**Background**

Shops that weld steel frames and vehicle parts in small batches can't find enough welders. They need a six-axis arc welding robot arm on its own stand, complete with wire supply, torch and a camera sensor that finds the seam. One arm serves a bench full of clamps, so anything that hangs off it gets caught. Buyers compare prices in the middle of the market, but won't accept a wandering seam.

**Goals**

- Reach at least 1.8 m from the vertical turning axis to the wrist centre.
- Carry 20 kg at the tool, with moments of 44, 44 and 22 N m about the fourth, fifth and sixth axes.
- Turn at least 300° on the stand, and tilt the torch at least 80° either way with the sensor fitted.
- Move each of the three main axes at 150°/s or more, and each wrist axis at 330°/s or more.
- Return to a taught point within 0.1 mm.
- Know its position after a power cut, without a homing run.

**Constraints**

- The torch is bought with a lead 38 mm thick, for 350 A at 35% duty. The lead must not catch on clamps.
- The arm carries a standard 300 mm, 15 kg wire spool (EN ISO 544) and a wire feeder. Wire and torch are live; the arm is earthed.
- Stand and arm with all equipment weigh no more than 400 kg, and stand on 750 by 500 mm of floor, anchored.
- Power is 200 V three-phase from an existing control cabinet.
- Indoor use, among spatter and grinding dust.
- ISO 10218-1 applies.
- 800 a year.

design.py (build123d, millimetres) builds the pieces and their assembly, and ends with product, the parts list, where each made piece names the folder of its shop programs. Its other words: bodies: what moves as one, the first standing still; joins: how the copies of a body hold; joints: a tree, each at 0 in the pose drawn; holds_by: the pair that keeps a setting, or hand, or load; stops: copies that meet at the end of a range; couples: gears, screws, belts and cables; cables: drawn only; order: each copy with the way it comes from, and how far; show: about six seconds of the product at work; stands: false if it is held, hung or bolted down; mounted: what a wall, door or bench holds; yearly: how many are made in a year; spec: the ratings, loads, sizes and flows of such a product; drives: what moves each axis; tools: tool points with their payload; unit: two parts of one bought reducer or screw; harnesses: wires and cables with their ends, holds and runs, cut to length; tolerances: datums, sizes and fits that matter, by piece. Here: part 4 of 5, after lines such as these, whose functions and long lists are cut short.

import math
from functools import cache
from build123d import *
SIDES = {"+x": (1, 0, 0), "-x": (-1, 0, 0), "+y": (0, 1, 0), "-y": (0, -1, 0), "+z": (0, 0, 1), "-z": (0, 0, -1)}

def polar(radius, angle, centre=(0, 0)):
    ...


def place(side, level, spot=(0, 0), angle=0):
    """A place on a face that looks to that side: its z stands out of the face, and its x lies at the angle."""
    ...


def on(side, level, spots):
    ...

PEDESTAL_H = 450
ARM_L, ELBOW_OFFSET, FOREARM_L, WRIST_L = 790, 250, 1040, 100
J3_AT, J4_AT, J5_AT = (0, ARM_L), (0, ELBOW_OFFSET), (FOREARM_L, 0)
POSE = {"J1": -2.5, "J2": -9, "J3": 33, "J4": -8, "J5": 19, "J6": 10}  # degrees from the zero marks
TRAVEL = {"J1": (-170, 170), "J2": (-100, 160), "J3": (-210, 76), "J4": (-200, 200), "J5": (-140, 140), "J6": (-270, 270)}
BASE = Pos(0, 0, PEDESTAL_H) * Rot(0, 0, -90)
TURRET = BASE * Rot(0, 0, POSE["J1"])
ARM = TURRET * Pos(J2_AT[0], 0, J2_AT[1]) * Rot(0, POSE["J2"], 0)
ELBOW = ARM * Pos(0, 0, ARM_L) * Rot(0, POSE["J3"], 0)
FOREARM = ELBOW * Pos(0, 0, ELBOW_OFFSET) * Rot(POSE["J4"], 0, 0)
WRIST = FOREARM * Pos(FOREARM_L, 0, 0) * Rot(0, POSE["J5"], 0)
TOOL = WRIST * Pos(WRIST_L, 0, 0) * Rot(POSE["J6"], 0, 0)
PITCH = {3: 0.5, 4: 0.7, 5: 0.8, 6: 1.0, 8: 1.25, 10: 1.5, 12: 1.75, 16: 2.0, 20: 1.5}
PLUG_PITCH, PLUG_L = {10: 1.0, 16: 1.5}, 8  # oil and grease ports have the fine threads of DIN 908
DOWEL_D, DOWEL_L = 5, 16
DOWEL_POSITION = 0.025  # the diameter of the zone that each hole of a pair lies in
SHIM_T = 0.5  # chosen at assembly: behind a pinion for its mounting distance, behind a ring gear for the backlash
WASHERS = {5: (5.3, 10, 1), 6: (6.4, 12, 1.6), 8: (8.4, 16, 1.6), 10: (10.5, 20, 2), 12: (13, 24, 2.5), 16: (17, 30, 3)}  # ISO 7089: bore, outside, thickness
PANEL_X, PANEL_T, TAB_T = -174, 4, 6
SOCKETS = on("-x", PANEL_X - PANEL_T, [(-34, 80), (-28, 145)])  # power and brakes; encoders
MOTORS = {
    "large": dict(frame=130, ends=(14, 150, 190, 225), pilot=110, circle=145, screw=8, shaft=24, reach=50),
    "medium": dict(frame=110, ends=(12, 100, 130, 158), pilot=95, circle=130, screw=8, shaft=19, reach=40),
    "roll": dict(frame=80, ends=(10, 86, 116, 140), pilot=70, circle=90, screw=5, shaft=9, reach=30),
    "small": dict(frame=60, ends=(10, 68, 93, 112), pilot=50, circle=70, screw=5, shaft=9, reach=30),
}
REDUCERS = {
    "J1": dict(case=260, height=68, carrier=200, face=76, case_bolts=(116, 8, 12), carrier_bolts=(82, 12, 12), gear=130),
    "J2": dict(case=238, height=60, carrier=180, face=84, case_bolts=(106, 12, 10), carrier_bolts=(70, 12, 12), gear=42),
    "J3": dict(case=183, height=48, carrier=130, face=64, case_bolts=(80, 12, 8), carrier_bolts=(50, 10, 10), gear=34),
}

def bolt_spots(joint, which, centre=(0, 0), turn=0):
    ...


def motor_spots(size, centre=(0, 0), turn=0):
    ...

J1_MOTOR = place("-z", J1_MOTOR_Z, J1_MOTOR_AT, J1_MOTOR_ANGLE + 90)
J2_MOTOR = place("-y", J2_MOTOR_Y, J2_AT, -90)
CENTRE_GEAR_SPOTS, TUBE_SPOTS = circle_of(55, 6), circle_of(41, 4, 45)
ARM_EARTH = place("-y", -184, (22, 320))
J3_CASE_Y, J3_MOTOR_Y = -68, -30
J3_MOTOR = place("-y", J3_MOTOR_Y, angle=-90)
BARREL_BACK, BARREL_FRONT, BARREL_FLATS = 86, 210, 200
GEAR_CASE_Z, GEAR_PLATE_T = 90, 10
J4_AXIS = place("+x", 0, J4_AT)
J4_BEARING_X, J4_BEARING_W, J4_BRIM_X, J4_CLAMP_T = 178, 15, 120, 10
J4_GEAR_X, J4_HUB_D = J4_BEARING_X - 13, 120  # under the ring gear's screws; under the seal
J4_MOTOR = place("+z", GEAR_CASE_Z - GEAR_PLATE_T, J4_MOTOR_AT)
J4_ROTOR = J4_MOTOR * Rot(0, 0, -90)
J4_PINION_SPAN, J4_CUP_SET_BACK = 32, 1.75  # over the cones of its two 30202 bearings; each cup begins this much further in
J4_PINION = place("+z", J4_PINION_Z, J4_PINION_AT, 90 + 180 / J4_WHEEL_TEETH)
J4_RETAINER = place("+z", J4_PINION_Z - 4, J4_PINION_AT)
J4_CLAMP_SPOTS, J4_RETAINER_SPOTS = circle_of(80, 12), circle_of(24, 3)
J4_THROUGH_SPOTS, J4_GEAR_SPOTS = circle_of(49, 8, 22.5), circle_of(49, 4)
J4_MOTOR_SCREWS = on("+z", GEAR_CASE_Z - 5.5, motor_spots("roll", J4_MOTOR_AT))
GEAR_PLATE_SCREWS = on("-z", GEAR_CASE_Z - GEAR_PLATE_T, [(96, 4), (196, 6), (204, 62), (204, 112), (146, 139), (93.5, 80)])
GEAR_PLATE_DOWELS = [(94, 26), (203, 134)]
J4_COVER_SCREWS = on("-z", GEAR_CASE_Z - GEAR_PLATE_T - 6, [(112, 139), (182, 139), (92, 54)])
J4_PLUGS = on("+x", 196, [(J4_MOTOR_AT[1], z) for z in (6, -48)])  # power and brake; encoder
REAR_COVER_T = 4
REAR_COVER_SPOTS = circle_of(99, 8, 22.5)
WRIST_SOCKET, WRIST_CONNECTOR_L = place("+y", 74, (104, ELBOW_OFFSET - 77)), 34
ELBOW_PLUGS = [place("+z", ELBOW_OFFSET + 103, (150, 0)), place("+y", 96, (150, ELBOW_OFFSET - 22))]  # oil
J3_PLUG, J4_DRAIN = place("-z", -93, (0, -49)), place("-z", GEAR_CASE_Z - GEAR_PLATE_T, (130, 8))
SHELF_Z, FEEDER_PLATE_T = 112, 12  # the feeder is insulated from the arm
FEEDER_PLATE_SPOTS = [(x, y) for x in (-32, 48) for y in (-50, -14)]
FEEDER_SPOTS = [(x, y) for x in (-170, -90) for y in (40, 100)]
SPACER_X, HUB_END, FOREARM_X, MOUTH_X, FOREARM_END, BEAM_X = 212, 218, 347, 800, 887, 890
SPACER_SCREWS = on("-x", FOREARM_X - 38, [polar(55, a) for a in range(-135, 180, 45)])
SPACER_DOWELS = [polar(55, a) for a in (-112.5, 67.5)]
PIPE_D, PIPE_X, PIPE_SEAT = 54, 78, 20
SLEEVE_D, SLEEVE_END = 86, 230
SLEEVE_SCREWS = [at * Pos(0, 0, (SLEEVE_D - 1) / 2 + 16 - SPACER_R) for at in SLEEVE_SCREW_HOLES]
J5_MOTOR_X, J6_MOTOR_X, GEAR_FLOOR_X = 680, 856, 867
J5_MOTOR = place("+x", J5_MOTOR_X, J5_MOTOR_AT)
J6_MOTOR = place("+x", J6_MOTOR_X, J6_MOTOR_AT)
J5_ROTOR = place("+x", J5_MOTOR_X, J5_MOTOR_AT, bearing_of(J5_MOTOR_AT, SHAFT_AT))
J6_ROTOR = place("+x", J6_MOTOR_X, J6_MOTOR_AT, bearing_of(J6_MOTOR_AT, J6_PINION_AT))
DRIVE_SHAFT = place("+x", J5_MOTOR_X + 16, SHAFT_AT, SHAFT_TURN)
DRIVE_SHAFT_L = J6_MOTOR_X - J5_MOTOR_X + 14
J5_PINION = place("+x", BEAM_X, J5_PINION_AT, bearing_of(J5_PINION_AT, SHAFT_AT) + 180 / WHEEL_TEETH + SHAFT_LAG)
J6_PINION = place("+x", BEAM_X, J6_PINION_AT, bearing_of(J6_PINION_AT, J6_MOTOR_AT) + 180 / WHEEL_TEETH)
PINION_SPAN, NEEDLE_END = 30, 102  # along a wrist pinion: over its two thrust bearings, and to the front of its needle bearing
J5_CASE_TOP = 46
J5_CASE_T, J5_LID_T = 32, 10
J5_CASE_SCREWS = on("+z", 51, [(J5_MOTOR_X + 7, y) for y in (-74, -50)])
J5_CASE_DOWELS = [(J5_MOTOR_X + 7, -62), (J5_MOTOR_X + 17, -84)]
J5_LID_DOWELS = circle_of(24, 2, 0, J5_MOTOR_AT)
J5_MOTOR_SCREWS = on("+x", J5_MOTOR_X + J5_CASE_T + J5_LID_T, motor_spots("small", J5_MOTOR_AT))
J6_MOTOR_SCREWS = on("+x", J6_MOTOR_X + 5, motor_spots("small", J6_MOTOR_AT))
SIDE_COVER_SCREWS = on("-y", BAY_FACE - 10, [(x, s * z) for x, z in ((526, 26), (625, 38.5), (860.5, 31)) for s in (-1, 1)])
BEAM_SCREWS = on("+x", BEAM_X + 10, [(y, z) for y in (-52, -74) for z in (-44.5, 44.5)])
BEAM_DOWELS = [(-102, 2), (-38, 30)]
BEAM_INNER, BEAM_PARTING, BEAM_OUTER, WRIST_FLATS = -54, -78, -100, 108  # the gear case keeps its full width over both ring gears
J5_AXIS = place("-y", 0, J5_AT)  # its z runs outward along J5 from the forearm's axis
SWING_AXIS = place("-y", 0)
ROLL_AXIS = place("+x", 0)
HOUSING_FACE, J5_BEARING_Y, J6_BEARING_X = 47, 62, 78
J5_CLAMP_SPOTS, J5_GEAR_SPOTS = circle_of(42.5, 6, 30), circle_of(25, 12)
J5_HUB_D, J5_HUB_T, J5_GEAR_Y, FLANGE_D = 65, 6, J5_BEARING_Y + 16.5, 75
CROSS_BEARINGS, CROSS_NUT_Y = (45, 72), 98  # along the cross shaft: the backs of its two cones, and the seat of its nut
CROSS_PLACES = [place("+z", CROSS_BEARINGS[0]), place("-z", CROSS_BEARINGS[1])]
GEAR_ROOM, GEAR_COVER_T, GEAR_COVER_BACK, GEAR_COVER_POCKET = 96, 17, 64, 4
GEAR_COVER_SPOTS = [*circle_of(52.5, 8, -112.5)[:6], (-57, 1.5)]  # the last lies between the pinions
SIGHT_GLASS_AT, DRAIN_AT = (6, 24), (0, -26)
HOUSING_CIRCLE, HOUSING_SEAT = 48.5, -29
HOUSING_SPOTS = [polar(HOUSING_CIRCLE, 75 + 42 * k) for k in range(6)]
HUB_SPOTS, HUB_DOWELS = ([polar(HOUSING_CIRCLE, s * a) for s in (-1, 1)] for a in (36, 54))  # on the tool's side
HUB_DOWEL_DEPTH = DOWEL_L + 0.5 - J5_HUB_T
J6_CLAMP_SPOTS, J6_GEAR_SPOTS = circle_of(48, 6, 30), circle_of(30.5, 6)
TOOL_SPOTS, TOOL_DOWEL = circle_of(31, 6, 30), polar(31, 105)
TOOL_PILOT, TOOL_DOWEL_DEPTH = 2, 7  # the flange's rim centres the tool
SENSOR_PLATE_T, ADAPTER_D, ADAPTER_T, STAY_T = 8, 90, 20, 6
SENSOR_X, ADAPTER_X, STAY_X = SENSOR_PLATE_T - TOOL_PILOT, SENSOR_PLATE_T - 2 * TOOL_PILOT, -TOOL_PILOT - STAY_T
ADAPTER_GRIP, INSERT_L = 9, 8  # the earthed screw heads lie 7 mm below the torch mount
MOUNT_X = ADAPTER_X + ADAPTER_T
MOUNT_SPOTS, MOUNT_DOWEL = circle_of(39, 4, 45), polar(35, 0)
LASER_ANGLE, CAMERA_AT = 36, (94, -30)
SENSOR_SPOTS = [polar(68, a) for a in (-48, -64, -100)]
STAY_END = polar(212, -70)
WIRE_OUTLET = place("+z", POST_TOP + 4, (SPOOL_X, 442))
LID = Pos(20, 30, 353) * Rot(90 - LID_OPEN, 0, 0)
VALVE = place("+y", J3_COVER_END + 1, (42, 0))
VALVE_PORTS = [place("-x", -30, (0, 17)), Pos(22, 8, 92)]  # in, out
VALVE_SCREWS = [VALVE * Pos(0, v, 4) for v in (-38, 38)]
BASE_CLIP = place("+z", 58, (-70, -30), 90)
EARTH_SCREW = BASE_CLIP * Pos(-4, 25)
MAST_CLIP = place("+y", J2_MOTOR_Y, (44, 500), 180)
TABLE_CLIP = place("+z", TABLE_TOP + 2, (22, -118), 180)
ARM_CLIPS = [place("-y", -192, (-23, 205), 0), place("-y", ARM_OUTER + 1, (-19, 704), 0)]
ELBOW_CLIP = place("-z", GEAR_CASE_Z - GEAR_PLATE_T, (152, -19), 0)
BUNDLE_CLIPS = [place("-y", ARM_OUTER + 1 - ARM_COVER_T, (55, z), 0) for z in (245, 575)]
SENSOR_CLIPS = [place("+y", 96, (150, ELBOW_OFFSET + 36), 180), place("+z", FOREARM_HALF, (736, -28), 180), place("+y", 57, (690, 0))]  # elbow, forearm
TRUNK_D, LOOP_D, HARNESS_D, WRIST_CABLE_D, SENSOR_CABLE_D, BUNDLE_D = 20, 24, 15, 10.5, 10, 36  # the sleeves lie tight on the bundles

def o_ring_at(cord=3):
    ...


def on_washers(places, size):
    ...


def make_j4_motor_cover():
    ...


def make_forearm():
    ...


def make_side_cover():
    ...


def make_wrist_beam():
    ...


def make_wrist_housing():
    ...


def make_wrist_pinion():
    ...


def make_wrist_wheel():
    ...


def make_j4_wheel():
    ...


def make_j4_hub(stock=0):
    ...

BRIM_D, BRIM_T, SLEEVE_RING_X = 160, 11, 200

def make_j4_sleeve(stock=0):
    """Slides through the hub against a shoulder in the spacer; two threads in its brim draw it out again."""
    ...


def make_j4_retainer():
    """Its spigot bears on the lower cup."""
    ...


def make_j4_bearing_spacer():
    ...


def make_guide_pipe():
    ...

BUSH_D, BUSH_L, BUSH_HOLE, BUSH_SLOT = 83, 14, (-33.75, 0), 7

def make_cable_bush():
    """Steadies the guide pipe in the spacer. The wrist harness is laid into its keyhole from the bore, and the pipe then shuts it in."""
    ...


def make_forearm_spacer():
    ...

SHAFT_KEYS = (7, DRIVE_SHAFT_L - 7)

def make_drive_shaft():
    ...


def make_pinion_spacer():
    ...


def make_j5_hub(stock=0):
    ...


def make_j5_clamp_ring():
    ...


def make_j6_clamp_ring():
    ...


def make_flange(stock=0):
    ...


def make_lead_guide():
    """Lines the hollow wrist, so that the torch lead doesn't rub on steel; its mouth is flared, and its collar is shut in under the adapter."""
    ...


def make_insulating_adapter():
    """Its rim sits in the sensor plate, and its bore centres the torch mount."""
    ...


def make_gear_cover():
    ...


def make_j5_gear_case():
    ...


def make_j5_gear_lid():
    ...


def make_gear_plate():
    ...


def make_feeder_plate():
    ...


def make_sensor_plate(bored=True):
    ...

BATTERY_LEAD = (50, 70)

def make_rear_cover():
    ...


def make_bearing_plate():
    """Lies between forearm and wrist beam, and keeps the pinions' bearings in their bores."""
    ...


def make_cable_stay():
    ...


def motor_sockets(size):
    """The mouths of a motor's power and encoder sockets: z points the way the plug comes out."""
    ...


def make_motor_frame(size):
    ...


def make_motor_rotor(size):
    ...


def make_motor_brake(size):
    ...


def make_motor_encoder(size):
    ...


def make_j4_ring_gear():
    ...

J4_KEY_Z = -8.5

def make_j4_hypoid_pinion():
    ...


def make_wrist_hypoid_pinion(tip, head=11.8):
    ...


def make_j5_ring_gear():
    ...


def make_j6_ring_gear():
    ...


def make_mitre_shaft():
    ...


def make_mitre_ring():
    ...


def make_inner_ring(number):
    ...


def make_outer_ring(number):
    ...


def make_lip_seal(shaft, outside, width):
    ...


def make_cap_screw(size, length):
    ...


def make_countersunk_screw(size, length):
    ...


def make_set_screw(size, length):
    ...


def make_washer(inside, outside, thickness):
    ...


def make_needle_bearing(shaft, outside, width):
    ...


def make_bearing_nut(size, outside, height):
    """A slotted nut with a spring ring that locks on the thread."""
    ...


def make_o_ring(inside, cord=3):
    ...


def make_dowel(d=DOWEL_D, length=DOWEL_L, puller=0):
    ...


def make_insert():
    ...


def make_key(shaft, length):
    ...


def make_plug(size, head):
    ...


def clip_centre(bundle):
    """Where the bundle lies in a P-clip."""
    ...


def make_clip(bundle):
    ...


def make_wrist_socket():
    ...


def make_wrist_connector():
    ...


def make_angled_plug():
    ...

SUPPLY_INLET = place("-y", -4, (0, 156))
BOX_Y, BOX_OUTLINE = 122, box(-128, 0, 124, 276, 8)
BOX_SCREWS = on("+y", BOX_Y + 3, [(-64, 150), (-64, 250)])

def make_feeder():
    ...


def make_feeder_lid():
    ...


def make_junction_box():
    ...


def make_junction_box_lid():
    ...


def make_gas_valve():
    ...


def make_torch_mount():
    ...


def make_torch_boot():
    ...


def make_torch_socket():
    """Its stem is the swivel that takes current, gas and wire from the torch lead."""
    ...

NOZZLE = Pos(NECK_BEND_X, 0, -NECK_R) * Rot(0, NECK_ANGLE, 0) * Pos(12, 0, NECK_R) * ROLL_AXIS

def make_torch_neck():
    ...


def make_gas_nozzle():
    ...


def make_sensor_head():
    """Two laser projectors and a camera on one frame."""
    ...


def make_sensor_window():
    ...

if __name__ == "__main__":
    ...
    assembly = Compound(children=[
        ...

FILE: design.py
        ELBOW * J4_PINION * make_j4_hypoid_pinion(),  # J4 hypoid pinion-1
        *[ELBOW * J4_PINION * at * make_inner_ring("30202") for at in (Pos(), place("-z", J4_PINION_SPAN))],  # Taper bearing inner
        *[ELBOW * J4_PINION * at * make_outer_ring("30202") for at in (Pos(), place("-z", J4_PINION_SPAN))],  # Taper bearing outer
        ELBOW * J4_PINION * Pos(0, 0, J4_PINION_SPAN) * make_washer(15.1, 21, SHIM_T),  # J4 pinion shim-1
        ELBOW * J4_PINION * Pos(0, 0, 11.75) * make_j4_bearing_spacer(),  # J4 bearing spacer-1
        ELBOW * J4_RETAINER * make_j4_retainer(),  # J4 retainer-1
        *[ELBOW * J4_RETAINER * at * make_countersunk_screw(4, 12) for at in on("-z", 0, J4_RETAINER_SPOTS)],  # Retainer screw
        ELBOW * J4_PINION * Pos(0, 0, J4_KEY_Z) * make_key(12, 14),  # J4 key-1
        ELBOW * J4_PINION * make_j4_wheel(),  # J4 wheel-1
        ELBOW * J4_PINION * place("-z", -18) * make_bearing_nut(10, 18, 5.2),  # Shaft nut-1
        ELBOW * make_gear_plate(),  # Gear plate-1
        *[ELBOW * at * make_cap_screw(5, 20) for at in GEAR_PLATE_SCREWS],  # Gear plate screw
        *[ELBOW * at * make_dowel() for at in on("+z", GEAR_CASE_Z - DOWEL_L / 2, GEAR_PLATE_DOWELS)],  # Gear plate dowel
        ELBOW * J4_MOTOR * make_motor_frame("roll"),  # J4 motor-1
        ELBOW * J4_MOTOR * make_motor_brake("roll"),  # J4 brake-1
        ELBOW * J4_MOTOR * make_motor_encoder("roll"),  # J4 encoder-1
        ELBOW * J4_ROTOR * make_motor_rotor("roll"),  # J4 rotor-1
        *[ELBOW * at * make_cap_screw(5, 12) for at in J4_MOTOR_SCREWS],  # J4 motor screw
        ELBOW * J4_ROTOR * Pos(0, 0, 16) * make_wrist_pinion(),  # Wrist pinion-1
        ELBOW * make_j4_motor_cover(),  # J4 motor cover-1
        *[ELBOW * at * make_cap_screw(5, 14) for at in J4_COVER_SCREWS],  # J4 cover screw
        *[ELBOW * at * make_angled_plug() for at in J4_PLUGS],  # J4 plug
        ELBOW * J4_AXIS * place("-z", BARREL_BACK) * make_rear_cover(),  # Rear cover-1
        *[ELBOW * J4_AXIS * at * make_cap_screw(5, 12) for at in on("-z", BARREL_BACK - REAR_COVER_T, REAR_COVER_SPOTS)],  # Rear cover screw
        ELBOW * WRIST_SOCKET * make_wrist_socket(),  # Wrist socket-1
        ELBOW * WRIST_SOCKET * make_wrist_connector(),  # Wrist connector-1
        ELBOW * place("+y", J3_CASE_Y) * o_ring_at() * make_o_ring(130),  # J3 case O-ring-1
        ELBOW * J3_MOTOR * o_ring_at() * make_o_ring(95),  # J3 motor O-ring-1
        ELBOW * J4_MOTOR * o_ring_at(2) * make_o_ring(70, 2),  # J4 motor O-ring-1
        *[ELBOW * at * make_plug(10, 14) for at in [*ELBOW_PLUGS, J3_PLUG, J4_DRAIN]],  # Elbow plug
        *[ELBOW * at * make_clip(HARNESS_D) for at in [ELBOW_CLIP]],  # Elbow clip
        *[ELBOW * at * Pos(0, 0, 3) * make_cap_screw(6, 12) for at in [ELBOW_CLIP]],  # Elbow clip screw
        *[ELBOW * at * make_clip(SENSOR_CABLE_D) for at in SENSOR_CLIPS[:1]],  # Sensor clip
        *[ELBOW * at * Pos(0, 0, 3) * make_cap_screw(6, 10) for at in SENSOR_CLIPS[:1]],  # Sensor clip screw
        ELBOW * make_feeder_plate(),  # Feeder plate-1
        *[ELBOW * at * make_washer(*WASHERS[8]) for at in on("+z", SHELF_Z + FEEDER_PLATE_T, FEEDER_PLATE_SPOTS)],  # Feeder plate washer
        *[ELBOW * at * make_cap_screw(8, 25) for at in on_washers(on("+z", SHELF_Z + FEEDER_PLATE_T, FEEDER_PLATE_SPOTS), 8)],  # Feeder plate screw
        ELBOW * make_feeder(),  # Feeder-1
        ELBOW * LID * make_feeder_lid(),  # Feeder lid-1
        *[ELBOW * at * make_washer(*WASHERS[6]) for at in on("-z", SHELF_Z, FEEDER_SPOTS)],  # Feeder washer
        *[ELBOW * at * make_cap_screw(6, 25) for at in on_washers(on("-z", SHELF_Z, FEEDER_SPOTS), 6)],  # Feeder screw
        ELBOW * make_junction_box(),  # Junction box-1
        ELBOW * make_junction_box_lid(),  # Junction box lid-1
        *[ELBOW * at * make_cap_screw(5, 12) for at in BOX_SCREWS],  # Box screw
        ELBOW * VALVE * make_gas_valve(),  # Gas valve-1
        *[ELBOW * at * make_cap_screw(5, 10) for at in VALVE_SCREWS],  # Valve screw
        FOREARM * ROLL_AXIS * make_j4_hub(),  # J4 hub-1
        FOREARM * ROLL_AXIS * Pos(0, 0, J4_BEARING_X - SHIM_T) * make_washer(110.1, 120, SHIM_T),  # J4 gear shim-1
        FOREARM * ROLL_AXIS * make_j4_ring_gear(),  # J4 ring gear-1
        *[FOREARM * ROLL_AXIS * at * make_cap_screw(5, 20) for at in on("-z", J4_GEAR_X, J4_GEAR_SPOTS)],  # J4 gear screw
        *[FOREARM * ROLL_AXIS * at * make_cap_screw(6, 70) for at in on("-z", J4_GEAR_X, J4_THROUGH_SPOTS)],  # J4 through screw
        FOREARM * ROLL_AXIS * make_j4_sleeve(),  # J4 sleeve-1
        FOREARM * ROLL_AXIS * Pos(0, 0, SLEEVE_RING_X) * make_o_ring(83, 1.5),  # Sleeve O-ring-1
        *[FOREARM * at * make_set_screw(5, 16) for at in SLEEVE_SCREWS],  # Sleeve set screw
        FOREARM * ROLL_AXIS * Pos(0, 0, PIPE_X) * make_guide_pipe(),  # Guide pipe-1
        *[FOREARM * at * make_clip(SENSOR_CABLE_D) for at in SENSOR_CLIPS[1:]],  # Forearm clip
        *[FOREARM * at * Pos(0, 0, 3) * make_cap_screw(6, 12) for at in SENSOR_CLIPS[1:]],  # Forearm clip screw
        FOREARM * ROLL_AXIS * Pos(0, 0, SLEEVE_END) * make_cable_bush(),  # Cable bush-1
        FOREARM * make_forearm_spacer(),  # Forearm spacer-1
        *[FOREARM * at * make_cap_screw(6, 50) for at in SPACER_SCREWS],  # Spacer screw
        *[FOREARM * at * make_dowel() for at in on("+x", FOREARM_X - DOWEL_L / 2, SPACER_DOWELS) + on("+x", FOREARM_END - DOWEL_L / 2, BEAM_DOWELS)],  # Dowel
        FOREARM * make_forearm(),  # Forearm-1
        FOREARM * make_side_cover(),  # Side cover-1
        *[FOREARM * at * make_cap_screw(4, 16) for at in SIDE_COVER_SCREWS],  # Side cover screw
        FOREARM * J5_MOTOR * make_motor_frame("small"),  # J5 motor-1
        FOREARM * J5_MOTOR * make_motor_brake("small"),  # J5 brake-1
        FOREARM * J5_MOTOR * make_motor_encoder("small"),  # J5 encoder-1
        FOREARM * J5_ROTOR * make_motor_rotor("small"),  # J5 rotor-1
        FOREARM * J6_MOTOR * make_motor_frame("small"),  # J6 motor-1
        FOREARM * J6_MOTOR * make_motor_brake("small"),  # J6 brake-1
        FOREARM * J6_MOTOR * make_motor_encoder("small"),  # J6 encoder-1
        FOREARM * J6_ROTOR * make_motor_rotor("small"),  # J6 rotor-1
        FOREARM * J5_ROTOR * Pos(0, 0, 16) * make_wrist_pinion(),  # Wrist pinion-2
        FOREARM * J6_ROTOR * Pos(0, 0, 16) * make_wrist_pinion(),  # Wrist pinion-3
        *[FOREARM * at * make_cap_screw(5, 50) for at in J5_MOTOR_SCREWS],  # J5 motor screw
        *[FOREARM * at * make_cap_screw(5, 12) for at in J6_MOTOR_SCREWS],  # J6 motor screw
        FOREARM * make_j5_gear_case(),  # J5 gear case-1
        FOREARM * make_j5_gear_lid(),  # J5 gear lid-1
        *[FOREARM * at * make_cap_screw(5, 16) for at in J5_CASE_SCREWS],  # J5 case screw
        *[FOREARM * at * make_dowel(puller=3) for at in on("+z", J5_CASE_TOP - DOWEL_L / 2, J5_CASE_DOWELS)],  # J5 case dowel
        *[FOREARM * at * make_dowel() for at in on("+x", J5_MOTOR_X + J5_CASE_T - DOWEL_L / 2, J5_LID_DOWELS)],  # J5 lid dowel
        FOREARM * DRIVE_SHAFT * make_drive_shaft(),  # Drive shaft-1
        FOREARM * DRIVE_SHAFT * make_wrist_wheel(),  # Wrist wheel-1
        FOREARM * DRIVE_SHAFT * Pos(0, 0, DRIVE_SHAFT_L - 14) * make_wrist_pinion(),  # Wrist pinion-4
        *[FOREARM * DRIVE_SHAFT * Pos(0, 0, z) * make_key(9, 10) for z in SHAFT_KEYS],  # Key
        *[FOREARM * DRIVE_SHAFT * Pos(0, 0, z) * make_inner_ring("6800") for z in (21, DRIVE_SHAFT_L - 24)],  # Shaft bearing inner
        *[FOREARM * DRIVE_SHAFT * Pos(0, 0, z) * make_outer_ring("6800") for z in (21, DRIVE_SHAFT_L - 24)],  # Shaft bearing outer
        FOREARM * J5_PINION * make_wrist_hypoid_pinion(123),  # J5 hypoid pinion-1
        *[FOREARM * J5_PINION * Pos(0, 0, z) * make_inner_ring("7000") for z in (0, PINION_SPAN - 8)],  # Pinion bearing inner
        *[FOREARM * J5_PINION * Pos(0, 0, z) * make_outer_ring("7000") for z in (0, PINION_SPAN - 8)],  # Pinion bearing outer
        FOREARM * J5_PINION * Pos(0, 0, PINION_SPAN) * make_washer(10.1, 16, SHIM_T),  # Pinion shim-1
        FOREARM * J5_PINION * Pos(0, 0, NEEDLE_END - 14) * make_needle_bearing(12, 18, 14),  # Pinion needle bearing-1
        FOREARM * J5_PINION * Pos(0, 0, 8 + SHIM_T) * make_pinion_spacer(),  # Pinion spacer-1
        FOREARM * J5_PINION * Pos(0, 0, 8) * make_washer(19.1, 25.9, SHIM_T),  # Stack shim-1
        FOREARM * J5_PINION * Rot(180, 0, 0) * make_wrist_wheel(),  # Wrist wheel-2
        FOREARM * J5_PINION * Pos(0, 0, -7) * make_key(9, 10),  # Key-3
        FOREARM * J5_PINION * place("-z", -14) * make_bearing_nut(8, 16, 5.3),  # Pinion nut-1
        FOREARM * J6_PINION * make_wrist_hypoid_pinion(124),  # J6 hypoid pinion-1
        *[FOREARM * J6_PINION * Pos(0, 0, z) * make_inner_ring("7000") for z in (0, PINION_SPAN - 8)],  # Pinion bearing inner
        *[FOREARM * J6_PINION * Pos(0, 0, z) * make_outer_ring("7000") for z in (0, PINION_SPAN - 8)],  # Pinion bearing outer
        FOREARM * J6_PINION * Pos(0, 0, PINION_SPAN) * make_washer(10.1, 16, SHIM_T),  # Pinion shim-2
        FOREARM * J6_PINION * Pos(0, 0, NEEDLE_END - 14) * make_needle_bearing(12, 18, 14),  # Pinion needle bearing-2
        FOREARM * J6_PINION * Pos(0, 0, 8 + SHIM_T) * make_pinion_spacer(),  # Pinion spacer-2
        FOREARM * J6_PINION * Pos(0, 0, 8) * make_washer(19.1, 25.9, SHIM_T),  # Stack shim-2
        FOREARM * J6_PINION * Rot(180, 0, 0) * make_wrist_wheel(),  # Wrist wheel-3
        FOREARM * J6_PINION * Pos(0, 0, -7) * make_key(9, 10),  # Key-4
        FOREARM * J6_PINION * place("-z", -14) * make_bearing_nut(8, 16, 5.3),  # Pinion nut-2
        FOREARM * make_bearing_plate(),  # Bearing plate-1
        FOREARM * make_wrist_beam(),  # Wrist beam-1
        *[FOREARM * at * make_cap_screw(5, 25) for at in BEAM_SCREWS],  # Beam screw
        FOREARM * J5_AXIS * Pos(0, 0, J5_BEARING_Y) * make_inner_ring("RA6008"),  # J5 bearing inner-1
        FOREARM * J5_AXIS * Pos(0, 0, J5_BEARING_Y) * make_outer_ring("RA6008"),  # J5 bearing outer-1
        FOREARM * J5_AXIS * Pos(0, 0, -BEAM_INNER) * make_lip_seal(J5_HUB_D, 80, 6),  # J5 seal-1
        FOREARM * J5_AXIS * Pos(0, 0, J5_BEARING_Y + 8) * make_j5_clamp_ring(),  # J5 clamp ring-1
        *[FOREARM * J5_AXIS * at * make_countersunk_screw(4, 10) for at in on("+z", J5_BEARING_Y + 12, J5_CLAMP_SPOTS)],  # J5 clamp screw
        FOREARM * J5_AXIS * Pos(0, 0, -BEAM_OUTER) * make_gear_cover(),  # Gear cover-1
        *[FOREARM * J5_AXIS * Pos(0, 0, -BEAM_OUTER) * at * make_cap_screw(4, 20) for at in on("+z", 12.5, GEAR_COVER_SPOTS)],  # Gear cover screw
        FOREARM * J5_AXIS * Pos(0, 0, -BEAM_OUTER) * Pos(0, 0, GEAR_COVER_POCKET) * make_needle_bearing(12, 16, 10),  # Cover needle bearing-1
        FOREARM * J5_AXIS * Pos(0, 0, -BEAM_OUTER) * Pos(*SIGHT_GLASS_AT, GEAR_COVER_T) * make_plug(16, 22),  # Sight glass-1
        *[FOREARM * J5_AXIS * Pos(0, 0, -BEAM_OUTER) * at * make_plug(10, 14) for at in [Pos(*DRAIN_AT, GEAR_COVER_T)]],  # Wrist plug
        WRIST * make_wrist_housing(),  # Wrist housing-1
        WRIST * SWING_AXIS * make_j5_hub(),  # J5 hub-1
        *[WRIST * at * make_washer(*WASHERS[5]) for at in on("+y", HOUSING_SEAT, HOUSING_SPOTS)],  # Housing washer
        *[WRIST * at * make_cap_screw(5, 25) for at in on_washers(on("+y", HOUSING_SEAT, HOUSING_SPOTS), 5)],  # Housing screw
        *[WRIST * at * make_countersunk_screw(4, 16) for at in on("-y", -HOUSING_FACE - J5_HUB_T, HUB_SPOTS)],  # Hub screw
        *[WRIST * at * make_dowel() for at in on("-y", HUB_DOWEL_DEPTH - HOUSING_FACE, HUB_DOWELS)],  # Hub dowel
        WRIST * SWING_AXIS * Pos(0, 0, J5_BEARING_Y + 8) * make_washer(60.1, 67, SHIM_T),  # J5 gear shim-1

        WRIST * SWING_AXIS * make_j5_ring_gear(),  # J5 ring gear-1
        *[WRIST * SWING_AXIS * at * make_cap_screw(4, 16) for at in on("+z", J5_GEAR_Y, J5_GEAR_SPOTS)],  # J5 gear screw
        *[WRIST * SWING_AXIS * at * make_inner_ring("32904") for at in CROSS_PLACES],  # Cross bearing inner
        *[WRIST * SWING_AXIS * at * make_outer_ring("32904") for at in CROSS_PLACES],  # Cross bearing outer
        WRIST * SWING_AXIS * make_mitre_shaft(),  # Mitre shaft-1
        WRIST * SWING_AXIS * Pos(0, 0, CROSS_BEARINGS[0] - SHIM_T) * make_washer(20.1, 28, SHIM_T),  # Mitre shaft shim-1
        WRIST * SWING_AXIS * Pos(0, 0, CROSS_BEARINGS[0] + 12) * make_washer(20.1, 28, 3),  # Cone shim-1
        WRIST * SWING_AXIS * Pos(0, 0, CROSS_BEARINGS[1]) * make_washer(20.1, 28, SHIM_T),  # J6 gear shim-1
        WRIST * SWING_AXIS * make_j6_ring_gear(),  # J6 ring gear-1
        WRIST * SWING_AXIS * Pos(0, 0, CROSS_NUT_Y) * make_bearing_nut(15, 25, 5),  # Cross shaft nut-1
        WRIST * ROLL_AXIS * Pos(0, 0, J6_BEARING_X) * make_inner_ring("RA7008"),  # J6 bearing inner-1
        WRIST * ROLL_AXIS * Pos(0, 0, J6_BEARING_X) * make_outer_ring("RA7008"),  # J6 bearing outer-1
        WRIST * ROLL_AXIS * Pos(0, 0, J6_BEARING_X + 8) * make_j6_clamp_ring(),  # J6 clamp ring-1
        *[WRIST * ROLL_AXIS * at * make_cap_screw(3, 12) for at in on("+z", J6_BEARING_X + 14.5, J6_CLAMP_SPOTS)],  # J6 clamp screw
        WRIST * ROLL_AXIS * place("-z", J6_BEARING_X + 18) * make_lip_seal(FLANGE_D, 85, 7),  # J6 seal-1
        WRIST * ROLL_AXIS * Pos(0, 0, 25) * make_lip_seal(55, 63, 5),  # J6 rear seal-1
        TOOL * ROLL_AXIS * Pos(0, 0, -WRIST_L) * make_flange(),  # Flange-1
        TOOL * ROLL_AXIS * Pos(0, 0, -WRIST_L) * make_mitre_ring(),  # Mitre ring-1
        TOOL * ROLL_AXIS * Pos(0, 0, J6_BEARING_X - SHIM_T - WRIST_L) * make_washer(70.1, 77, SHIM_T),  # Mitre ring shim-1
        *[TOOL * ROLL_AXIS * at * make_cap_screw(4, 30) for at in on("+z", -5, J6_GEAR_SPOTS)],  # Flange screw
        TOOL * ROLL_AXIS * Pos(*TOOL_DOWEL, -TOOL_DOWEL_DEPTH) * make_dowel(),  # Dowel-5
        TOOL * ROLL_AXIS * Pos(*MOUNT_DOWEL, MOUNT_X - DOWEL_L / 2) * make_dowel(),  # Dowel-6
        TOOL * ROLL_AXIS * make_lead_guide(),  # Lead guide-1
        TOOL * ROLL_AXIS * make_sensor_plate(),  # Sensor plate-1
        TOOL * ROLL_AXIS * Pos(0, 0, ADAPTER_X) * make_insulating_adapter(),  # Insulating adapter-1
        *[TOOL * ROLL_AXIS * at * make_insert() for at in on("+z", MOUNT_X, MOUNT_SPOTS)],  # Adapter insert
        *[TOOL * ROLL_AXIS * at * make_cap_screw(4, 20) for at in on("+z", ADAPTER_X + ADAPTER_GRIP, TOOL_SPOTS)],  # Adapter screw
        TOOL * ROLL_AXIS * make_torch_mount(),  # Torch mount-1
        TOOL * ROLL_AXIS * make_torch_boot(),  # Torch boot-1
        TOOL * ROLL_AXIS * make_torch_socket(),  # Torch socket-1
        *[TOOL * ROLL_AXIS * at * make_cap_screw(4, 16) for at in on("+z", MOUNT_X + 6, MOUNT_SPOTS)],  # Mount screw
        TOOL * make_torch_neck(),  # Torch neck-1
        TOOL * NOZZLE * make_gas_nozzle(),  # Gas nozzle-1
        TOOL * ROLL_AXIS * make_sensor_head(),  # Sensor head-1
        TOOL * ROLL_AXIS * Pos(*CAMERA_AT, 90) * make_sensor_window(),  # Sensor window-1
        TOOL * ROLL_AXIS * make_cable_stay(),  # Cable stay-1
        *[TOOL * ROLL_AXIS * at * make_cap_screw(5, 20) for at in on("-z", STAY_X, SENSOR_SPOTS[:2]) + on("-z", -TOOL_PILOT, SENSOR_SPOTS[2:])],  # Sensor screw
    ])


# ================================================================ words for the parts list
YELLOW, BLACK = "#e0b800 paint", "#222222 paint"
STEEL, SHEET, SHAFT_STEEL, GEAR_STEEL = "mild steel S235", "steel DC01", "steel C45", "case-hardening steel 16MnCr5"
ALUMINIUM, CAST_ALUMINIUM = "aluminium 6061-T6", "aluminium A356"
SERVOS = {"large": ("2.5 kW 12 N m", 11500), "medium": ("1.2 kW 4.8 N m", 6000), "roll": ("0.5 kW 1.4 N m", 2900), "small": ("0.4 kW 1.27 N m", 1600)}
REDUCER_NAMES = {"J1": "hollow cycloidal reducer 36.75:1, 980 N m", "J2": "cycloidal reducer 156:1, 1600 N m", "J3": "cycloidal reducer 141:1, 600 N m"}
HYPOID_NAMES = {"J4": "hypoid reducer set 64:4, lapped pair, ring 142, 200 N m", "J5": "hypoid reducer set 60:2, lapped pair, ring 88, 70 N m",
                "J6": "hypoid reducer set 60:2, lapped pair, ring 84, 60 N m"}
MITRE_SET = "spiral mitre gearbox set 41:41, lapped pair"
SPOOL_SET = "spool enclosure with braked hub and a 15 kg spool of welding wire"
FEEDER = "four-roll robot wire feeder 42 V 100 W with a lid on a friction hinge"
JUNCTION_BOX = "junction box IP55 150 x 130 x 70 with terminals and lid"
TORCH_MOUNT = "torch collision mount for hollow wrists, contact 24 V 100 mA"
SENSOR = "laser vision sensor 24 V 10 W with camera and ring light"


def made(folder, material, finish):
    return dict(folder=folder, material=material, finish=finish)


def standard(name, finish="blackened steel"):
    return dict(bought=name, finish=finish)


def bought(name, finish, grams, **more):
    return dict(bought=name, finish=finish, grams=grams, **more)


def seal(size, grams):
    return bought(f"radial shaft seal {size}", "black rubber", grams, material="rubber NBR")


def bearing_nut(size, height, grams, pitch=0.75):
    return bought(f"self-locking bearing nut M{size} x {pitch}", "steel", grams, threads=[thread(size, Pos(0, 0, height), height, pitch=pitch)])


def p_clip(bundle):
    return bought(f"P-clip DIN 3016, rubber-lined, {bundle} mm", "zinc steel", round(3 + 0.7 * bundle))


def xyz(frame, *p):
    """A point of a link, in the product's frame."""
    return [round(v, 4) for v in (frame * Pos(*p)).position]


def way(frame, side):
    """A direction of a link, in the product's frame."""
    return [round(v, 7) for v in ((frame * Pos(*SIDES.get(side, side))).position - frame.position).normalized()]


def thread(size, at, length, male=False, pitch=None):
    return {"male": male, "d": size, "pitch": pitch or PITCH[size], "from": xyz(at), "to": xyz(at, 0, 0, -length)}


def stud(size, length, pitch=None):
    return thread(size, Pos(), length, True, pitch)


def oil_plug():
    return bought("screw plug DIN 908 M10 x 1 with captive sealing ring DIN 7603", "blackened steel", 7, threads=[stud(10, PLUG_L, PLUG_PITCH[10])])


def carrier_threads(joint):
    r = REDUCERS[joint]
    tube = [thread(5, at, 10) for at in on("+z", r["face"], TUBE_SPOTS)] if joint == "J1" else []
    return [thread(r["carrier_bolts"][2], at, 25) for at in on("+z", r["face"], bolt_spots(joint, "carrier_bolts"))] + tube


def servo(joint, size, part):
    rating, grams = SERVOS[size]
    share, finish = {"frame": (0.58, BLACK), "rotor": (0.2, "steel"), "brake": (0.18, BLACK), "encoder": (0.04, "#c0281e plastic")}[part]
    holes = [thread(5, at, 10) for at in on("+z", 0, motor_spots(size))] if part == "frame" and MOTORS[size]["screw"] == 5 else []
    if part == "rotor" and MOTORS[size]["screw"] == 8:
        holes = [thread(8, Pos(0, 0, MOTORS[size]["reach"]), 19)]
    return bought(f"AC servo motor 200 V {rating} 5000 rpm with brake and absolute encoder, {joint}", finish, round(grams * share), threads=holes)


def dowel_holes(side, level, spots):
    """Holes in a joint face that are spotted, drilled and reamed in one set-up, and held to a close position."""
    return [{"at": xyz(at, 0, 0, -DOWEL_D / 2), "position": DOWEL_POSITION} for at in on(side, level, spots)]


def copies(name, count):
    return [f"{name}-{k + 1}" for k in range(count)]


def rings(name, k=1):
    return [f"{name} inner-{k}", f"{name} outer-{k}"]


def motor(joint):
    return [f"{joint} {part}-1" for part in ("motor", "rotor", "brake", "encoder")]


def hinge(name, parent, child, at, side="+z"):
    travel = {"range": [end - POSE[name] for end in TRAVEL[name]]} if name in TRAVEL else {}
    return {"name": name, "type": "hinge", "on": parent, "moves": child, "at": xyz(at), "axis": way(at, side), **travel}


def put(names, frame=None, side="+z", travel=80):
    """A step of the assembly: the copies come from that side of the frame."""
    step = {"put": [names] if isinstance(names, str) else names}
    return {**step, "from": way(frame, side), "travel": travel} if frame else step


def thread_in(names, frame, *moves):
    """A step with several straight moves, from the copies' place outward."""
    return {**put(names), "path": [[a - b for a, b in zip(xyz(frame, *move), xyz(frame))] for move in moves]}


def group(name, *steps):
    return {"group": name, "steps": list(steps)}


def pinion_group(joint, k, at):
    """A wrist pinion with its shim and thrust bearings."""
    return group(f"{joint} pinion", put(f"{joint} hypoid pinion-1"), put(f"Pinion shim-{k}", at, "-z"),
                 put(rings("Pinion bearing", 2 * k), at, "-z", 110), put(f"Pinion spacer-{k}", at, "-z", 110), put(f"Stack shim-{k}", at, "-z"),
                 put(rings("Pinion bearing", 2 * k - 1), at, "-z"), put(f"Key-{k + 2}", at, "+x", 20))


# ================================================================ wiring
# The controller and the welding source stand in cabinets of their own; their cables end at the base's sockets and on the floor.
#   200 V three-phase, six-axis amplifier -> power socket -> U V W and earth of each motor: J1, J2 18 A; J3 7.3 A; J4 2.2 A; J5, J6 2 A
#   At 0.66 N m/A, peaks of under a second are 2.5 times that: J1 to J3 have the 40 A contacts. The J5 and J6 lines part at the wrist socket on the elbow.
#   90 V DC, the amplifier's brake output -> power socket -> each spring-applied brake, 0.3 A
#   5 V and a serial line, axis card -> encoder socket -> one screened cable to each encoder, 0.25 A
#   6 V, four C cells -> battery board (0.2 A fuse) -> encoder socket -> each encoder's back-up pin
#   Stop buttons, gate and enabling switch open both contactors of the amplifier in the cabinet: motors and brakes lose power, and the brakes close.
#   Welding source -> supply bundle -> feeder: 350 A at 35%, 42 V 3 A for the feed motor, 24 V 1 A for valve and sensor
#   Feeder -> torch lead -> torch -> arc; the work's own return lead belongs to the welding table
#   24 V, feeder -> control lead -> junction box -> gas valve, 0.2 A; -> sensor cable -> laser sensor, 0.4 A
#   Ethernet, controller -> screened cable in the supply bundle -> junction box -> sensor cable -> laser sensor: its profiles, trigger and laser enable
#   Gas: supply bundle -> feeder's bulkhead -> black hose -> valve -> blue hose -> feeder's torch socket -> torch lead -> nozzle
MOTOR_WIRES = {"large": ("4 mm2", 18), "medium": ("AWG16", 7.3), "roll": ("AWG22", 2.2), "small": ("AWG22", 2)}
MOTOR_PLUGS = {"large": ("M23 6", "M12 8"), "medium": ("M17 6", "M12 8"), "small": ("Micro-Fit 2x3", "Micro-Fit 2x4")}
AXIS_MOTORS = {"J1": ("large", TURRET * J1_MOTOR), "J2": ("large", TURRET * J2_MOTOR), "J3": ("medium", ELBOW * J3_MOTOR),
               "J4": ("roll", ELBOW * J4_MOTOR), "J5": ("small", FOREARM * J5_MOTOR), "J6": ("small", FOREARM * J6_MOTOR)}
ARM_AXES, WRIST_AXES = ("J1", "J2", "J3", "J4"), ("J5", "J6")
POWER_CORES = (("U", "red"), ("V", "white"), ("W", "black"), ("PE", "green-yellow"), ("BK+", "blue"), ("BK-", "brown"))
ENCODER_CORES = (("5V", "red 0.25 mm2", 0.25), ("0V", "black 0.25 mm2", 0.25), ("RQ", "white", 0.02), ("XRQ", "green", 0.02), ("6V", "yellow", 0.001))
FEEDER_CORES = (("MOTOR+", "red", 3), ("MOTOR-", "blue", 3), ("+24V", "brown", 1), ("GND", "black", 1), ("TACHO", "white", 0.02), ("GAS", "green", 0.2),
                ("INCH", "yellow", 0.02), ("COLLISION", "orange", 0.1))


def end(on_copy, by, at, side="+z", **more):
    return {"on": on_copy, "by": by, "at": xyz(at), "out": way(at, side), **more}


def clipped(copy, at, bundle=HARNESS_D):
    """A P-clip, which its screw closes."""
    return {"by": copy, "at": xyz(at * clip_centre(bundle)), "along": way(at, "+y"), "after": copy.replace("-", " screw-")}


def tied(copy, frame, spot, side):
    return {"tie": copy, "at": xyz(frame, *spot), "along": way(frame, side)}


def led(frame, *spots):
    return [xyz(frame, *spot) for spot in spots]


def motor_ends(joint):
    size, frame = AXIS_MOTORS[joint]
    names, copies = (f"{joint} power", f"{joint} encoder"), (f"{joint} motor-1", f"{joint} encoder-1")
    if size == "roll":
        return {names[k]: end(copies[k], "M17 6", ELBOW * at * Pos(44, 0, 10), "+x", drawn=f"J4 plug-{k + 1}", keyed="coded insert") for k, at in enumerate(J4_PLUGS)}
    return {names[k]: end(copies[k or size == "small"], MOTOR_PLUGS[size][k], frame * at, row=way(frame * at, "+x"), fitted_in_place=True, keyed="coded insert")
            for k, at in enumerate(motor_sockets(size))}


def power_pin(joint, pin):
    """Where a motor's core lies in the power socket: the phases and earths of J1 to J3 in its 40 A part."""
    k = list(AXIS_MOTORS).index(joint)
    if k > 2:
        return f"power.{6 * (k - 2) + pin}"
    return f"heavy.{4 * k + pin}" if pin < 5 else f"power.{2 * k + pin - 4}"


def wrist_pin(joint, pin):
    return f"wrist.{11 * WRIST_AXES.index(joint) + pin}"


def motor_pin(joint, pin):
    return f"{joint} power.{pin}"


def power_wires(joint, first, last):
    gauge, amps = MOTOR_WIRES[AXIS_MOTORS[joint][0]]
    return [[net if net == "PE" else f"{joint} {net}", first(joint, pin), last(joint, pin), f"{gauge if pin < 5 else 'AWG24'} PTFE {colour}", (amps, amps, amps, 0, 0.3, 0.3)[pin - 1]]
            for pin, (net, colour) in enumerate(POWER_CORES, 1)]


def encoder_cable(joint, first, last):
    before = {"signal": 5 * list(AXIS_MOTORS).index(joint), "wrist": 6 + 11 * (joint == WRIST_AXES[1])}
    cores = [[net if net == "0V" else f"{net}_{joint}", *(str(before.get(name, 0) + pin) for name in (first, last)), colour, amps] for pin, (net, colour, amps) in enumerate(ENCODER_CORES, 1)]
    return {"kind": "6x0.14 screened robot cable", "from": first, "to": last, "cores": cores}


# The wrist motors' cable lies in a slack spiral round the guide pipe
SPIRAL = [(100, *polar(80 - 2.2 * k, -90 - 40 * k)) for k in range(13)]
ARM_HARNESS = {
    "name": "Arm", "after": "@panel",
    "ends": {
        **{name: end("Connector panel-1", f"heavy-duty {pins}", BASE * at * Pos(shift, 0, -PANEL_T), "-z", drawn=socket, amps=amps, keyed="coding pins", fitted_in_place=True)
           for name, socket, at, shift, pins, amps in (("heavy", "Power socket-1", SOCKETS[0], -16, 12, 40), ("power", "Power socket-1", SOCKETS[0], 22, 26, 10), ("signal", "Panel socket-1", SOCKETS[1], 0, 42, 10))},
        "wrist": end("Wrist socket-1", "push-pull 22", ELBOW * WRIST_SOCKET * Pos(0, 0, WRIST_CONNECTOR_L), drawn="Wrist connector-1"),
        "earth": end("Earth screw-1", "ring M6", BASE * EARTH_SCREW * Pos(0, 0, 0.7), "+y", row=way(BASE, "+z")),
        "arm earth": end("Earth screw-2", "ring M6", ARM * ARM_EARTH * Pos(0, 0, 0.7), "-y", row=way(ARM, "-y")),
        "board": {"board": "Battery board-1", "ref": "J2"},
        **{name: plug for joint in ARM_AXES for name, plug in motor_ends(joint).items()},
    },
    "holds": {
        "base": clipped("Base clip-1", BASE * BASE_CLIP, TRUNK_D),
        "mast": clipped("Mast clip-1", TURRET * MAST_CLIP, TRUNK_D),
        "table": clipped("Table clip-1", TURRET * TABLE_CLIP, LOOP_D),
        "arm low": clipped("Channel clip-1", ARM * ARM_CLIPS[0], LOOP_D),
        "arm high": clipped("Arm clip-1", ARM * ARM_CLIPS[1]),
        "elbow": clipped("Elbow clip-1", ELBOW * ELBOW_CLIP),
    },
    "runs": [
        ["board", 165, *led(BASE, (-125, 50, 125), (-115, 0, 142)), "signal"],
        ["heavy", 120, "base"],
        ["power", 110, "base"],
        ["power", 80, "earth"],
        ["signal", 146, "base"],
        ["base", 505, *led(BASE, (-10, 0, 120), (0, 0, 220), (0, 0, 400)), "mast"],  # loose, greased strands, so that each takes J1's twist over its whole length
        {"via": ["mast", 320, *led(TURRET, (5, 0, 560), (-40, -45, 530), (-58, -60, 450)), "J1 power"], "cover": "braid"},
        ["mast", 180, *led(TURRET, (10, 0, 555), (-35, -12, 572)), "J1 encoder"],
        {"via": ["mast", 240, *led(TURRET, (35, 45, 555), (42, 75, 520), (30, 58, 465)), "J2 power"], "cover": "braid"},
        ["mast", 330, *led(TURRET, (35, 60, 570), (48, 140, 540), (45, 195, 480)), "J2 encoder"],
        {"via": ["mast", 510, *led(TURRET, (15, 12, 570), (-35, -15, 610), (-80, -35, 550), (-50, -28, 450), (-5, -50, 385)), "table"], "cover": "braid"},
        {"via": ["table", 620, *led(TURRET, (25, -185, 345), (90, -250, 345), (135, -272, 430), (140, -258, 540)), "arm low"], "cover": "brown conduit 18"},
        {"via": ["arm low", 520, *led(ARM, (0, -195, 400), (0, -203, 600)), "arm high"], "cover": "braid"},
        ["arm low", 112, "arm earth"],
        {"via": ["arm high", 780, *led(ARM, (0, -269, 765), (20, -360, 775)), *led(ELBOW, (130, -350, 0), (175, -200, 78), (175, -115, 90)), "elbow"], "cover": "brown sleeve"},
        {"via": ["elbow", 330, *led(ELBOW, (168, 16, 30), (135, -30, -40), (80, -48, -100), (62, -22, -100)), "J3 power"], "cover": "braid"},
        ["elbow", 480, *led(ELBOW, (160, 18, 30), (130, -35, -55), (75, -50, -118), (55, 0, -115), (64, 70, -70)), "J3 encoder"],
        {"via": ["elbow", 470, *led(ELBOW, (205, 18, 68), (228, 48, 100), (228, 92, 145), (228, 157, 152), (222, 182, 90), (212, 170, 20)), "J4 power"], "cover": "sleeve"},
        ["elbow", 525, *led(ELBOW, (205, 18, 60), (236, 45, 100), (236, 92, 148), (236, 160, 155), (228, 192, 90), (214, 180, -20)), "J4 encoder"],
        {"via": ["elbow", 385, *led(ELBOW, (205, 18, 72), (222, 55, 110), (205, 110, 155), (150, 165, 172)), "wrist"], "cover": "sleeve"},
    ],
    "wires": [
        *[wire for joint in AXIS_MOTORS for wire in power_wires(joint, power_pin, wrist_pin if joint in WRIST_AXES else motor_pin)],
        ["PE", "power.25", "earth.1", "4 mm2 PTFE green-yellow", 0],
        ["PE", "power.26", "arm earth.1", "AWG18 PTFE green-yellow", 0],
        *[[f"6V_{joint}", f"board.{2 * k + 1}", f"signal.{5 * k + 5}", "AWG26 yellow", 0.001] for k, joint in enumerate(AXIS_MOTORS)],
        *[["0V", f"board.{2 * k + 2}", f"signal.{5 * k + 2}", "AWG26 black", 0.001] for k in range(6)],
    ],
    "cables": [encoder_cable(joint, "signal", "wrist" if joint in WRIST_AXES else f"{joint} encoder") for joint in AXIS_MOTORS],
}
# Laid in the forearm on the bench; its tail is wound round the guide pipe and set in the wrist socket once the forearm is on
WRIST_HARNESS = {
    "name": "Wrist", "after": "Cable bush-1",
    "ends": {
        "wrist": end("Elbow housing-1", "push-pull 22", ELBOW * WRIST_SOCKET * Pos(0, 0, -9), "-z", drawn="Wrist socket-1", fitted_in_place=True, after="Brim seal-1"),
        **{name: plug for joint in WRIST_AXES for name, plug in motor_ends(joint).items()},
    },
    "holds": {
        "bush": {"by": "Cable bush-1", "at": xyz(FOREARM, SLEEVE_END + BUSH_L / 2, *BUSH_HOLE), "along": way(FOREARM, "+x")},
        "bay": {"at": xyz(FOREARM, 490, -48, -8), "along": way(FOREARM, "+x")},
    },
    "runs": [
        {"via": ["wrist", 820, *led(FOREARM, *SPIRAL, (124, 12, 32), (152, -20, 27)), "bush", 295, *led(FOREARM, (360, -42, 0)), "bay"], "cover": "ties"},
        ["bay", 80, "J5 power"],
        ["bay", 75, "J5 encoder"],
        {"via": ["bay", 265, *led(FOREARM, (570, -62, -39), (690, -72, -39)), "J6 power"], "cover": "braid"},
        ["bay", 265, *led(FOREARM, (570, -48, -39), (690, -54, -39)), "J6 encoder"],
    ],
    "wires": [wire for joint in WRIST_AXES for wire in power_wires(joint, wrist_pin, motor_pin)],
    "cables": [encoder_cable(joint, "wrist", f"{joint} encoder") for joint in WRIST_AXES],
}
BATTERY_HARNESS = {
    "name": "Battery", "after": "Battery box screw-1",
    "ends": {"cells": end("Battery box-1", "lead", BASE * place("+x", PANEL_X - PANEL_T, BATTERY_LEAD), pitch=2.5), "board": {"board": "Battery board-1", "ref": "J1"}},
    "runs": [{"via": ["cells", 75, *led(BASE, (-140, 46, 74)), "board"], "cover": "twisted"}],
    "wires": [["CELLS", "cells.1", "board.1", "AWG24 red", 0.01], ["0V", "cells.2", "board.2", "AWG24 black", 0.01]],
}


def lead(name, after, kind, d, first, last, via, holds=None, count=1, **more):
    """A harness of ready-made cables or a hose."""
    run = {"via": ["a", *via, "b"], **({"cover": "ties"} if count > 1 else {})}
    return {"name": name, "after": after, "ends": {"a": first, "b": last}, "holds": holds or {}, "runs": [run], "cables": [{"kind": kind, "d": d, "from": "a", "to": "b", **more}] * count}


HARNESSES = [
    ARM_HARNESS,
    WRIST_HARNESS,
    BATTERY_HARNESS,
    {
        "name": "Welding supply", "after": "Box screw-1",
        "ends": {"source": {"by": "open", "at": xyz(BASE, -180, -400, 20 - PEDESTAL_H), "out": way(BASE, "+x")}, "feeder": end("Feeder-1", "lead", ELBOW * SUPPLY_INLET),
                 "box": end("Junction box-1", "lead", ELBOW * place("+x", 12, (BOX_Y + 26, 240)))},
        "holds": {name: clipped(f"Bundle clip-{k + 1}", ARM * BUNDLE_CLIPS[k], BUNDLE_D) for k, name in enumerate(("low", "high"))},
        "runs": [{"via": ["source", 1900, *led(BASE, (-60, -450, -425), (70, -600, -410), (320, -600, -370), (370, -430, -210)), *led(ARM, (91, -300, -400), (91, -302, -251), (91, -260, -39)), "low", 332, "high", 800,
                          *led(ARM, (91, -290, 680), (91, -379, 730)), *led(ELBOW, (60, -406, 26), (60, -311, 82), (50, -185, 132)), "feeder"], "cover": "sleeve"},
                 ["high", 1120, *led(ARM, (116, -290, 680), (116, -390, 730)), *led(ELBOW, (84, -425, 30), (84, -320, 100), (70, -185, 150), (56, -40, 160), (68, 14, 162), (66, 70, 175), (64, 128, 225)), "box"]],
        "wires": [
            *[["ARC", f"source.{pin}", f"feeder.{pin}", "25 mm2 flex black", 53] for pin in range(1, 5)],
            *[[net, f"source.{pin}", f"feeder.{pin}", f"1 mm2 flex {colour}", amps] for pin, (net, colour, amps) in enumerate(FEEDER_CORES, 5)],
        ],
        "cables": [{"kind": f"black rubber {medium} hose", "d": 16, "from": "source", "to": "feeder"} for medium in ("gas", "air")]
                  + [{"kind": "Cat5e screened robot cable", "d": 6, "from": "source", "to": "box"}],
    },
    lead("Sensor cable", "Forearm clip-2", "4x0.25 screened robot cable", 5,
         end("Junction box-1", "lead", ELBOW * place("+x", 28, (BOX_Y + 26, 200))), end("Sensor head-1", "lead", TOOL * ROLL_AXIS * place("-y", CAMERA_AT[1] - 26, (CAMERA_AT[0] + 4, -28))),
         [640, *led(ELBOW, (75, 155, 160), (92, 178, 70), (115, 195, -15), (165, 185, -5), (160, 175, 70), (135, 165, 150), (134, 112, 230)), "elbow", 850,
          *led(ELBOW, (175, 75, 345), (225, -15, 332), (270, -85, 285)), *led(FOREARM, (380, -105, -20), (540, -128, -20), (690, -125, 40)), "top", 135, "side", 1040,
          *led(FOREARM, (706, 70, -45), (775, 70, -291), (891, 70, -453), (985, 70, -492), (1010, 70, -421), (990, 72, -331)), "stay", 235, *led(TOOL * ROLL_AXIS, (88, -178, 32), (96, -135, 0), (98, -100, -28))],
         {"elbow": clipped("Sensor clip-1", ELBOW * SENSOR_CLIPS[0], SENSOR_CABLE_D),
          **{name: clipped(f"Forearm clip-{k}", FOREARM * SENSOR_CLIPS[k], SENSOR_CABLE_D) for k, name in enumerate(("top", "side"), 1)},
          "stay": tied("Cable stay-1", TOOL * ROLL_AXIS, (*polar(13, 20, STAY_END), STAY_X + STAY_T / 2), (*polar(1, -70), -1.5))}, count=3, amps=0.4),
    lead("Valve lead", "Valve screw-1", "2x0.5 cable", 5.5, end("Junction box-1", "lead", ELBOW * place("+x", 12, (BOX_Y + 26, 160))), end("Gas valve-1", "lead", ELBOW * VALVE * place("-y", -37, (8, 108))),
         [200, *led(ELBOW, (42, 165, 125), (48, 215, 92), (50, 260, 76))], amps=0.2),
    lead("Control lead", "Junction box lid-1", "12x0.5 grey cable", 10, end("Junction box-1", "lead", ELBOW * Pos(-114, BOX_Y + 40, 124), (0, 0.5, -1)), end("Feeder-1", "lead", ELBOW * Pos(-197, 100, 124), "-z"),
         [860, *led(ELBOW, (-130, 229, 0), (-130, 230, -153), (-130, 183, -264), (-140, 138, -186), (-175, 105, -60))], amps=1),
    lead("Gas feed hose", "Valve screw-1", "black PU hose", 8, end("Feeder-1", "fitting", ELBOW * place("+y", BOX_Y, (-165, 142))), end("Gas valve-1", "fitting", ELBOW * VALVE * VALVE_PORTS[0]),
         [272, *led(ELBOW, (-160, 172, 110), (-125, 178, 35), (-50, 180, 2))]),
    lead("Gas hose", "Valve screw-1", "blue PU hose", 8, end("Feeder-1", "fitting", ELBOW * place("+y", BOX_Y, (16, 140))), end("Gas valve-1", "fitting", ELBOW * VALVE * VALVE_PORTS[1]),
         [350, *led(ELBOW, (22, 213, 118), (28, 300, 72), (48, 322, 20))]),
]
# The Bowden liners that the welding wire is pushed through: from the feeder to the torch, and from the spool to the feeder.
CONDUITS = [
    {"d": 38, "finish": "black rubber", "through": [
        ["elbow", xyz(ELBOW, 50, *J4_AT), way(ELBOW, "+x")],
        ["forearm", xyz(FOREARM, 400, 0, 0), way(FOREARM, "+x")],
        ["forearm", xyz(FOREARM, 860, 10, 12), way(FOREARM, "+x")],
        ["wrist", xyz(WRIST, 20, 0, 0), way(WRIST, "+x")],
        ["flange", xyz(TOOL, 84, 0, 0), way(TOOL, "+x")]]},
    {"d": 5, "finish": "#c9ccd0 plastic", "through": [  # 1.7 m in a bow behind the arm; its ends are never more than 1.43 m apart
        ["turret", xyz(TURRET * WIRE_OUTLET, 0, 0, 20), way(TURRET, (-0.2, 0.1, 1))],
        ["turret", xyz(TURRET, -425, 365, 975), way(TURRET, (-0.75, -0.3, 0.6))],
        ["elbow", xyz(ELBOW, -610, 95, -355), way(ELBOW, (-0.3, -0.55, 0.75))],
        ["elbow", xyz(ELBOW, -575, 0, -120), way(ELBOW, (0.2, -0.25, 0.95))],
        ["elbow", xyz(ELBOW, -215, *J4_AT), way(ELBOW, "+x")]]},
]

product = {
    "name": "Arc welding robot arm",
    "yearly": 800,
    "pieces": {
        "Floor plate": made("floor_plate", STEEL, BLACK),
        "Leg": made("leg", STEEL, BLACK),
        "Cross beam": made("cross_beam", STEEL, BLACK),
        "Doubler": made("doubler", STEEL, BLACK),
        "Side beam": made("side_beam", STEEL, BLACK),
        "Beam cap": made("beam_cap", STEEL, BLACK),
        "Pedestal eye": bought("eye bolt DIN 580 M12", "zinc steel", 180, threads=[stud(12, 20)]),
        "Eye nut": standard("ISO4032 M12"),
        "Base": made("base", "cast iron", "#4b4845 paint"),
        "Foot screw": standard("ISO4762 M16x60"),
        "Foot washer": standard("ISO7089 M16"),
        "Foot nut": standard("ISO4032 M16"),
        "Foot dowel": standard("ISO2338 10x32", "steel"),
        "J1 stop screw": standard("ISO4762 M12x16"),
        "Connector panel": made("connector_panel", STEEL, BLACK),
        "Clip tab": made("clip_tab", STEEL, BLACK),
        "Panel screw": standard("ISO4762 M5x12"),
        "Power socket": bought("modular heavy-duty bulkhead connector 16 B, crimp contacts 12 x 40 A and 26 x 10 A, 250 V", "grey paint", 300),
        "Panel socket": bought("heavy-duty bulkhead connector 10 B, 42 crimp contacts, 250 V", "grey paint", 190),
        "Socket screw": standard("ISO4762 M4x8"),
        "Battery box": bought("battery box 6 V with four C cells and leads", "black plastic", 340),
        "Battery box screw": standard("ISO4762 M4x8"),
        "Standoff": bought("hexagon spacer M3 x 8, male and female", "brass", 2, threads=[thread(3, Pos(0, 0, -8), PANEL_T, True), thread(3, Pos(), 6)]),
        "Battery board": made("battery_board", "FR4", "green plastic"),
        "Board screw": standard("ISO4762 M3x6"),
        "Base clip": p_clip(TRUNK_D),
        "Base clip screw": standard("ISO4762 M6x10"),
        "Earth lock washer": bought("serrated lock washer DIN 6798 A 6.4", "zinc steel", 0.4),
        "Earth screw": standard("ISO4762 M6x10", "zinc steel"),
        "Earth bolt lock washer": bought("serrated lock washer DIN 6798 A 8.4", "zinc steel", 0.8),
        "Earth bolt": standard("ISO4762 M8x16", "zinc steel"),
        "J1 carrier": bought(REDUCER_NAMES["J1"], "steel", 10500, threads=carrier_threads("J1")),
        "J1 carrier screw": standard("ISO4762 M12x45"),
        "Cable tube": made("cable_tube", SHAFT_STEEL, "blackened steel"),
        "Tube screw": standard("ISO4762 M5x12"),
        "Turret": made("turret", "ductile iron", YELLOW),
        "J1 case": bought(REDUCER_NAMES["J1"], BLACK, 9000),
        "J1 case screw": standard("ISO4762 M12x75"),
        "J1 input sleeve": bought(REDUCER_NAMES["J1"], "steel", 2000, threads=[thread(6, at, 14) for at in on("+z", 2, CENTRE_GEAR_SPOTS)]),
        "Centre gear": made("centre_gear", GEAR_STEEL, "steel"),
        "Centre gear screw": standard("ISO10642 M6x25"),
        "Centre bearing inner": bought("deep groove ball bearing 6816, 80 x 100 x 10", "steel", 75),
        "Centre bearing outer": bought("deep groove ball bearing 6816, 80 x 100 x 10", "steel", 75),
        "Tube seal": seal("65 x 85 x 10", 27),
        "J1 motor": servo("J1", "large", "frame"),
        "J1 brake": servo("J1", "large", "brake"),
        "J1 encoder": servo("J1", "large", "encoder"),
        "J1 rotor": servo("J1", "large", "rotor"),
        "J1 pinion": made("j1_pinion", GEAR_STEEL, "steel"),
        "Pinion set screw": standard("ISO4026 M6x8"),
        "J1 motor screw": standard("ISO4762 M8x25"),
        "J2 case": bought(REDUCER_NAMES["J2"], BLACK, 8000),
        "J2 case screw": standard("ISO4762 M10x65"),
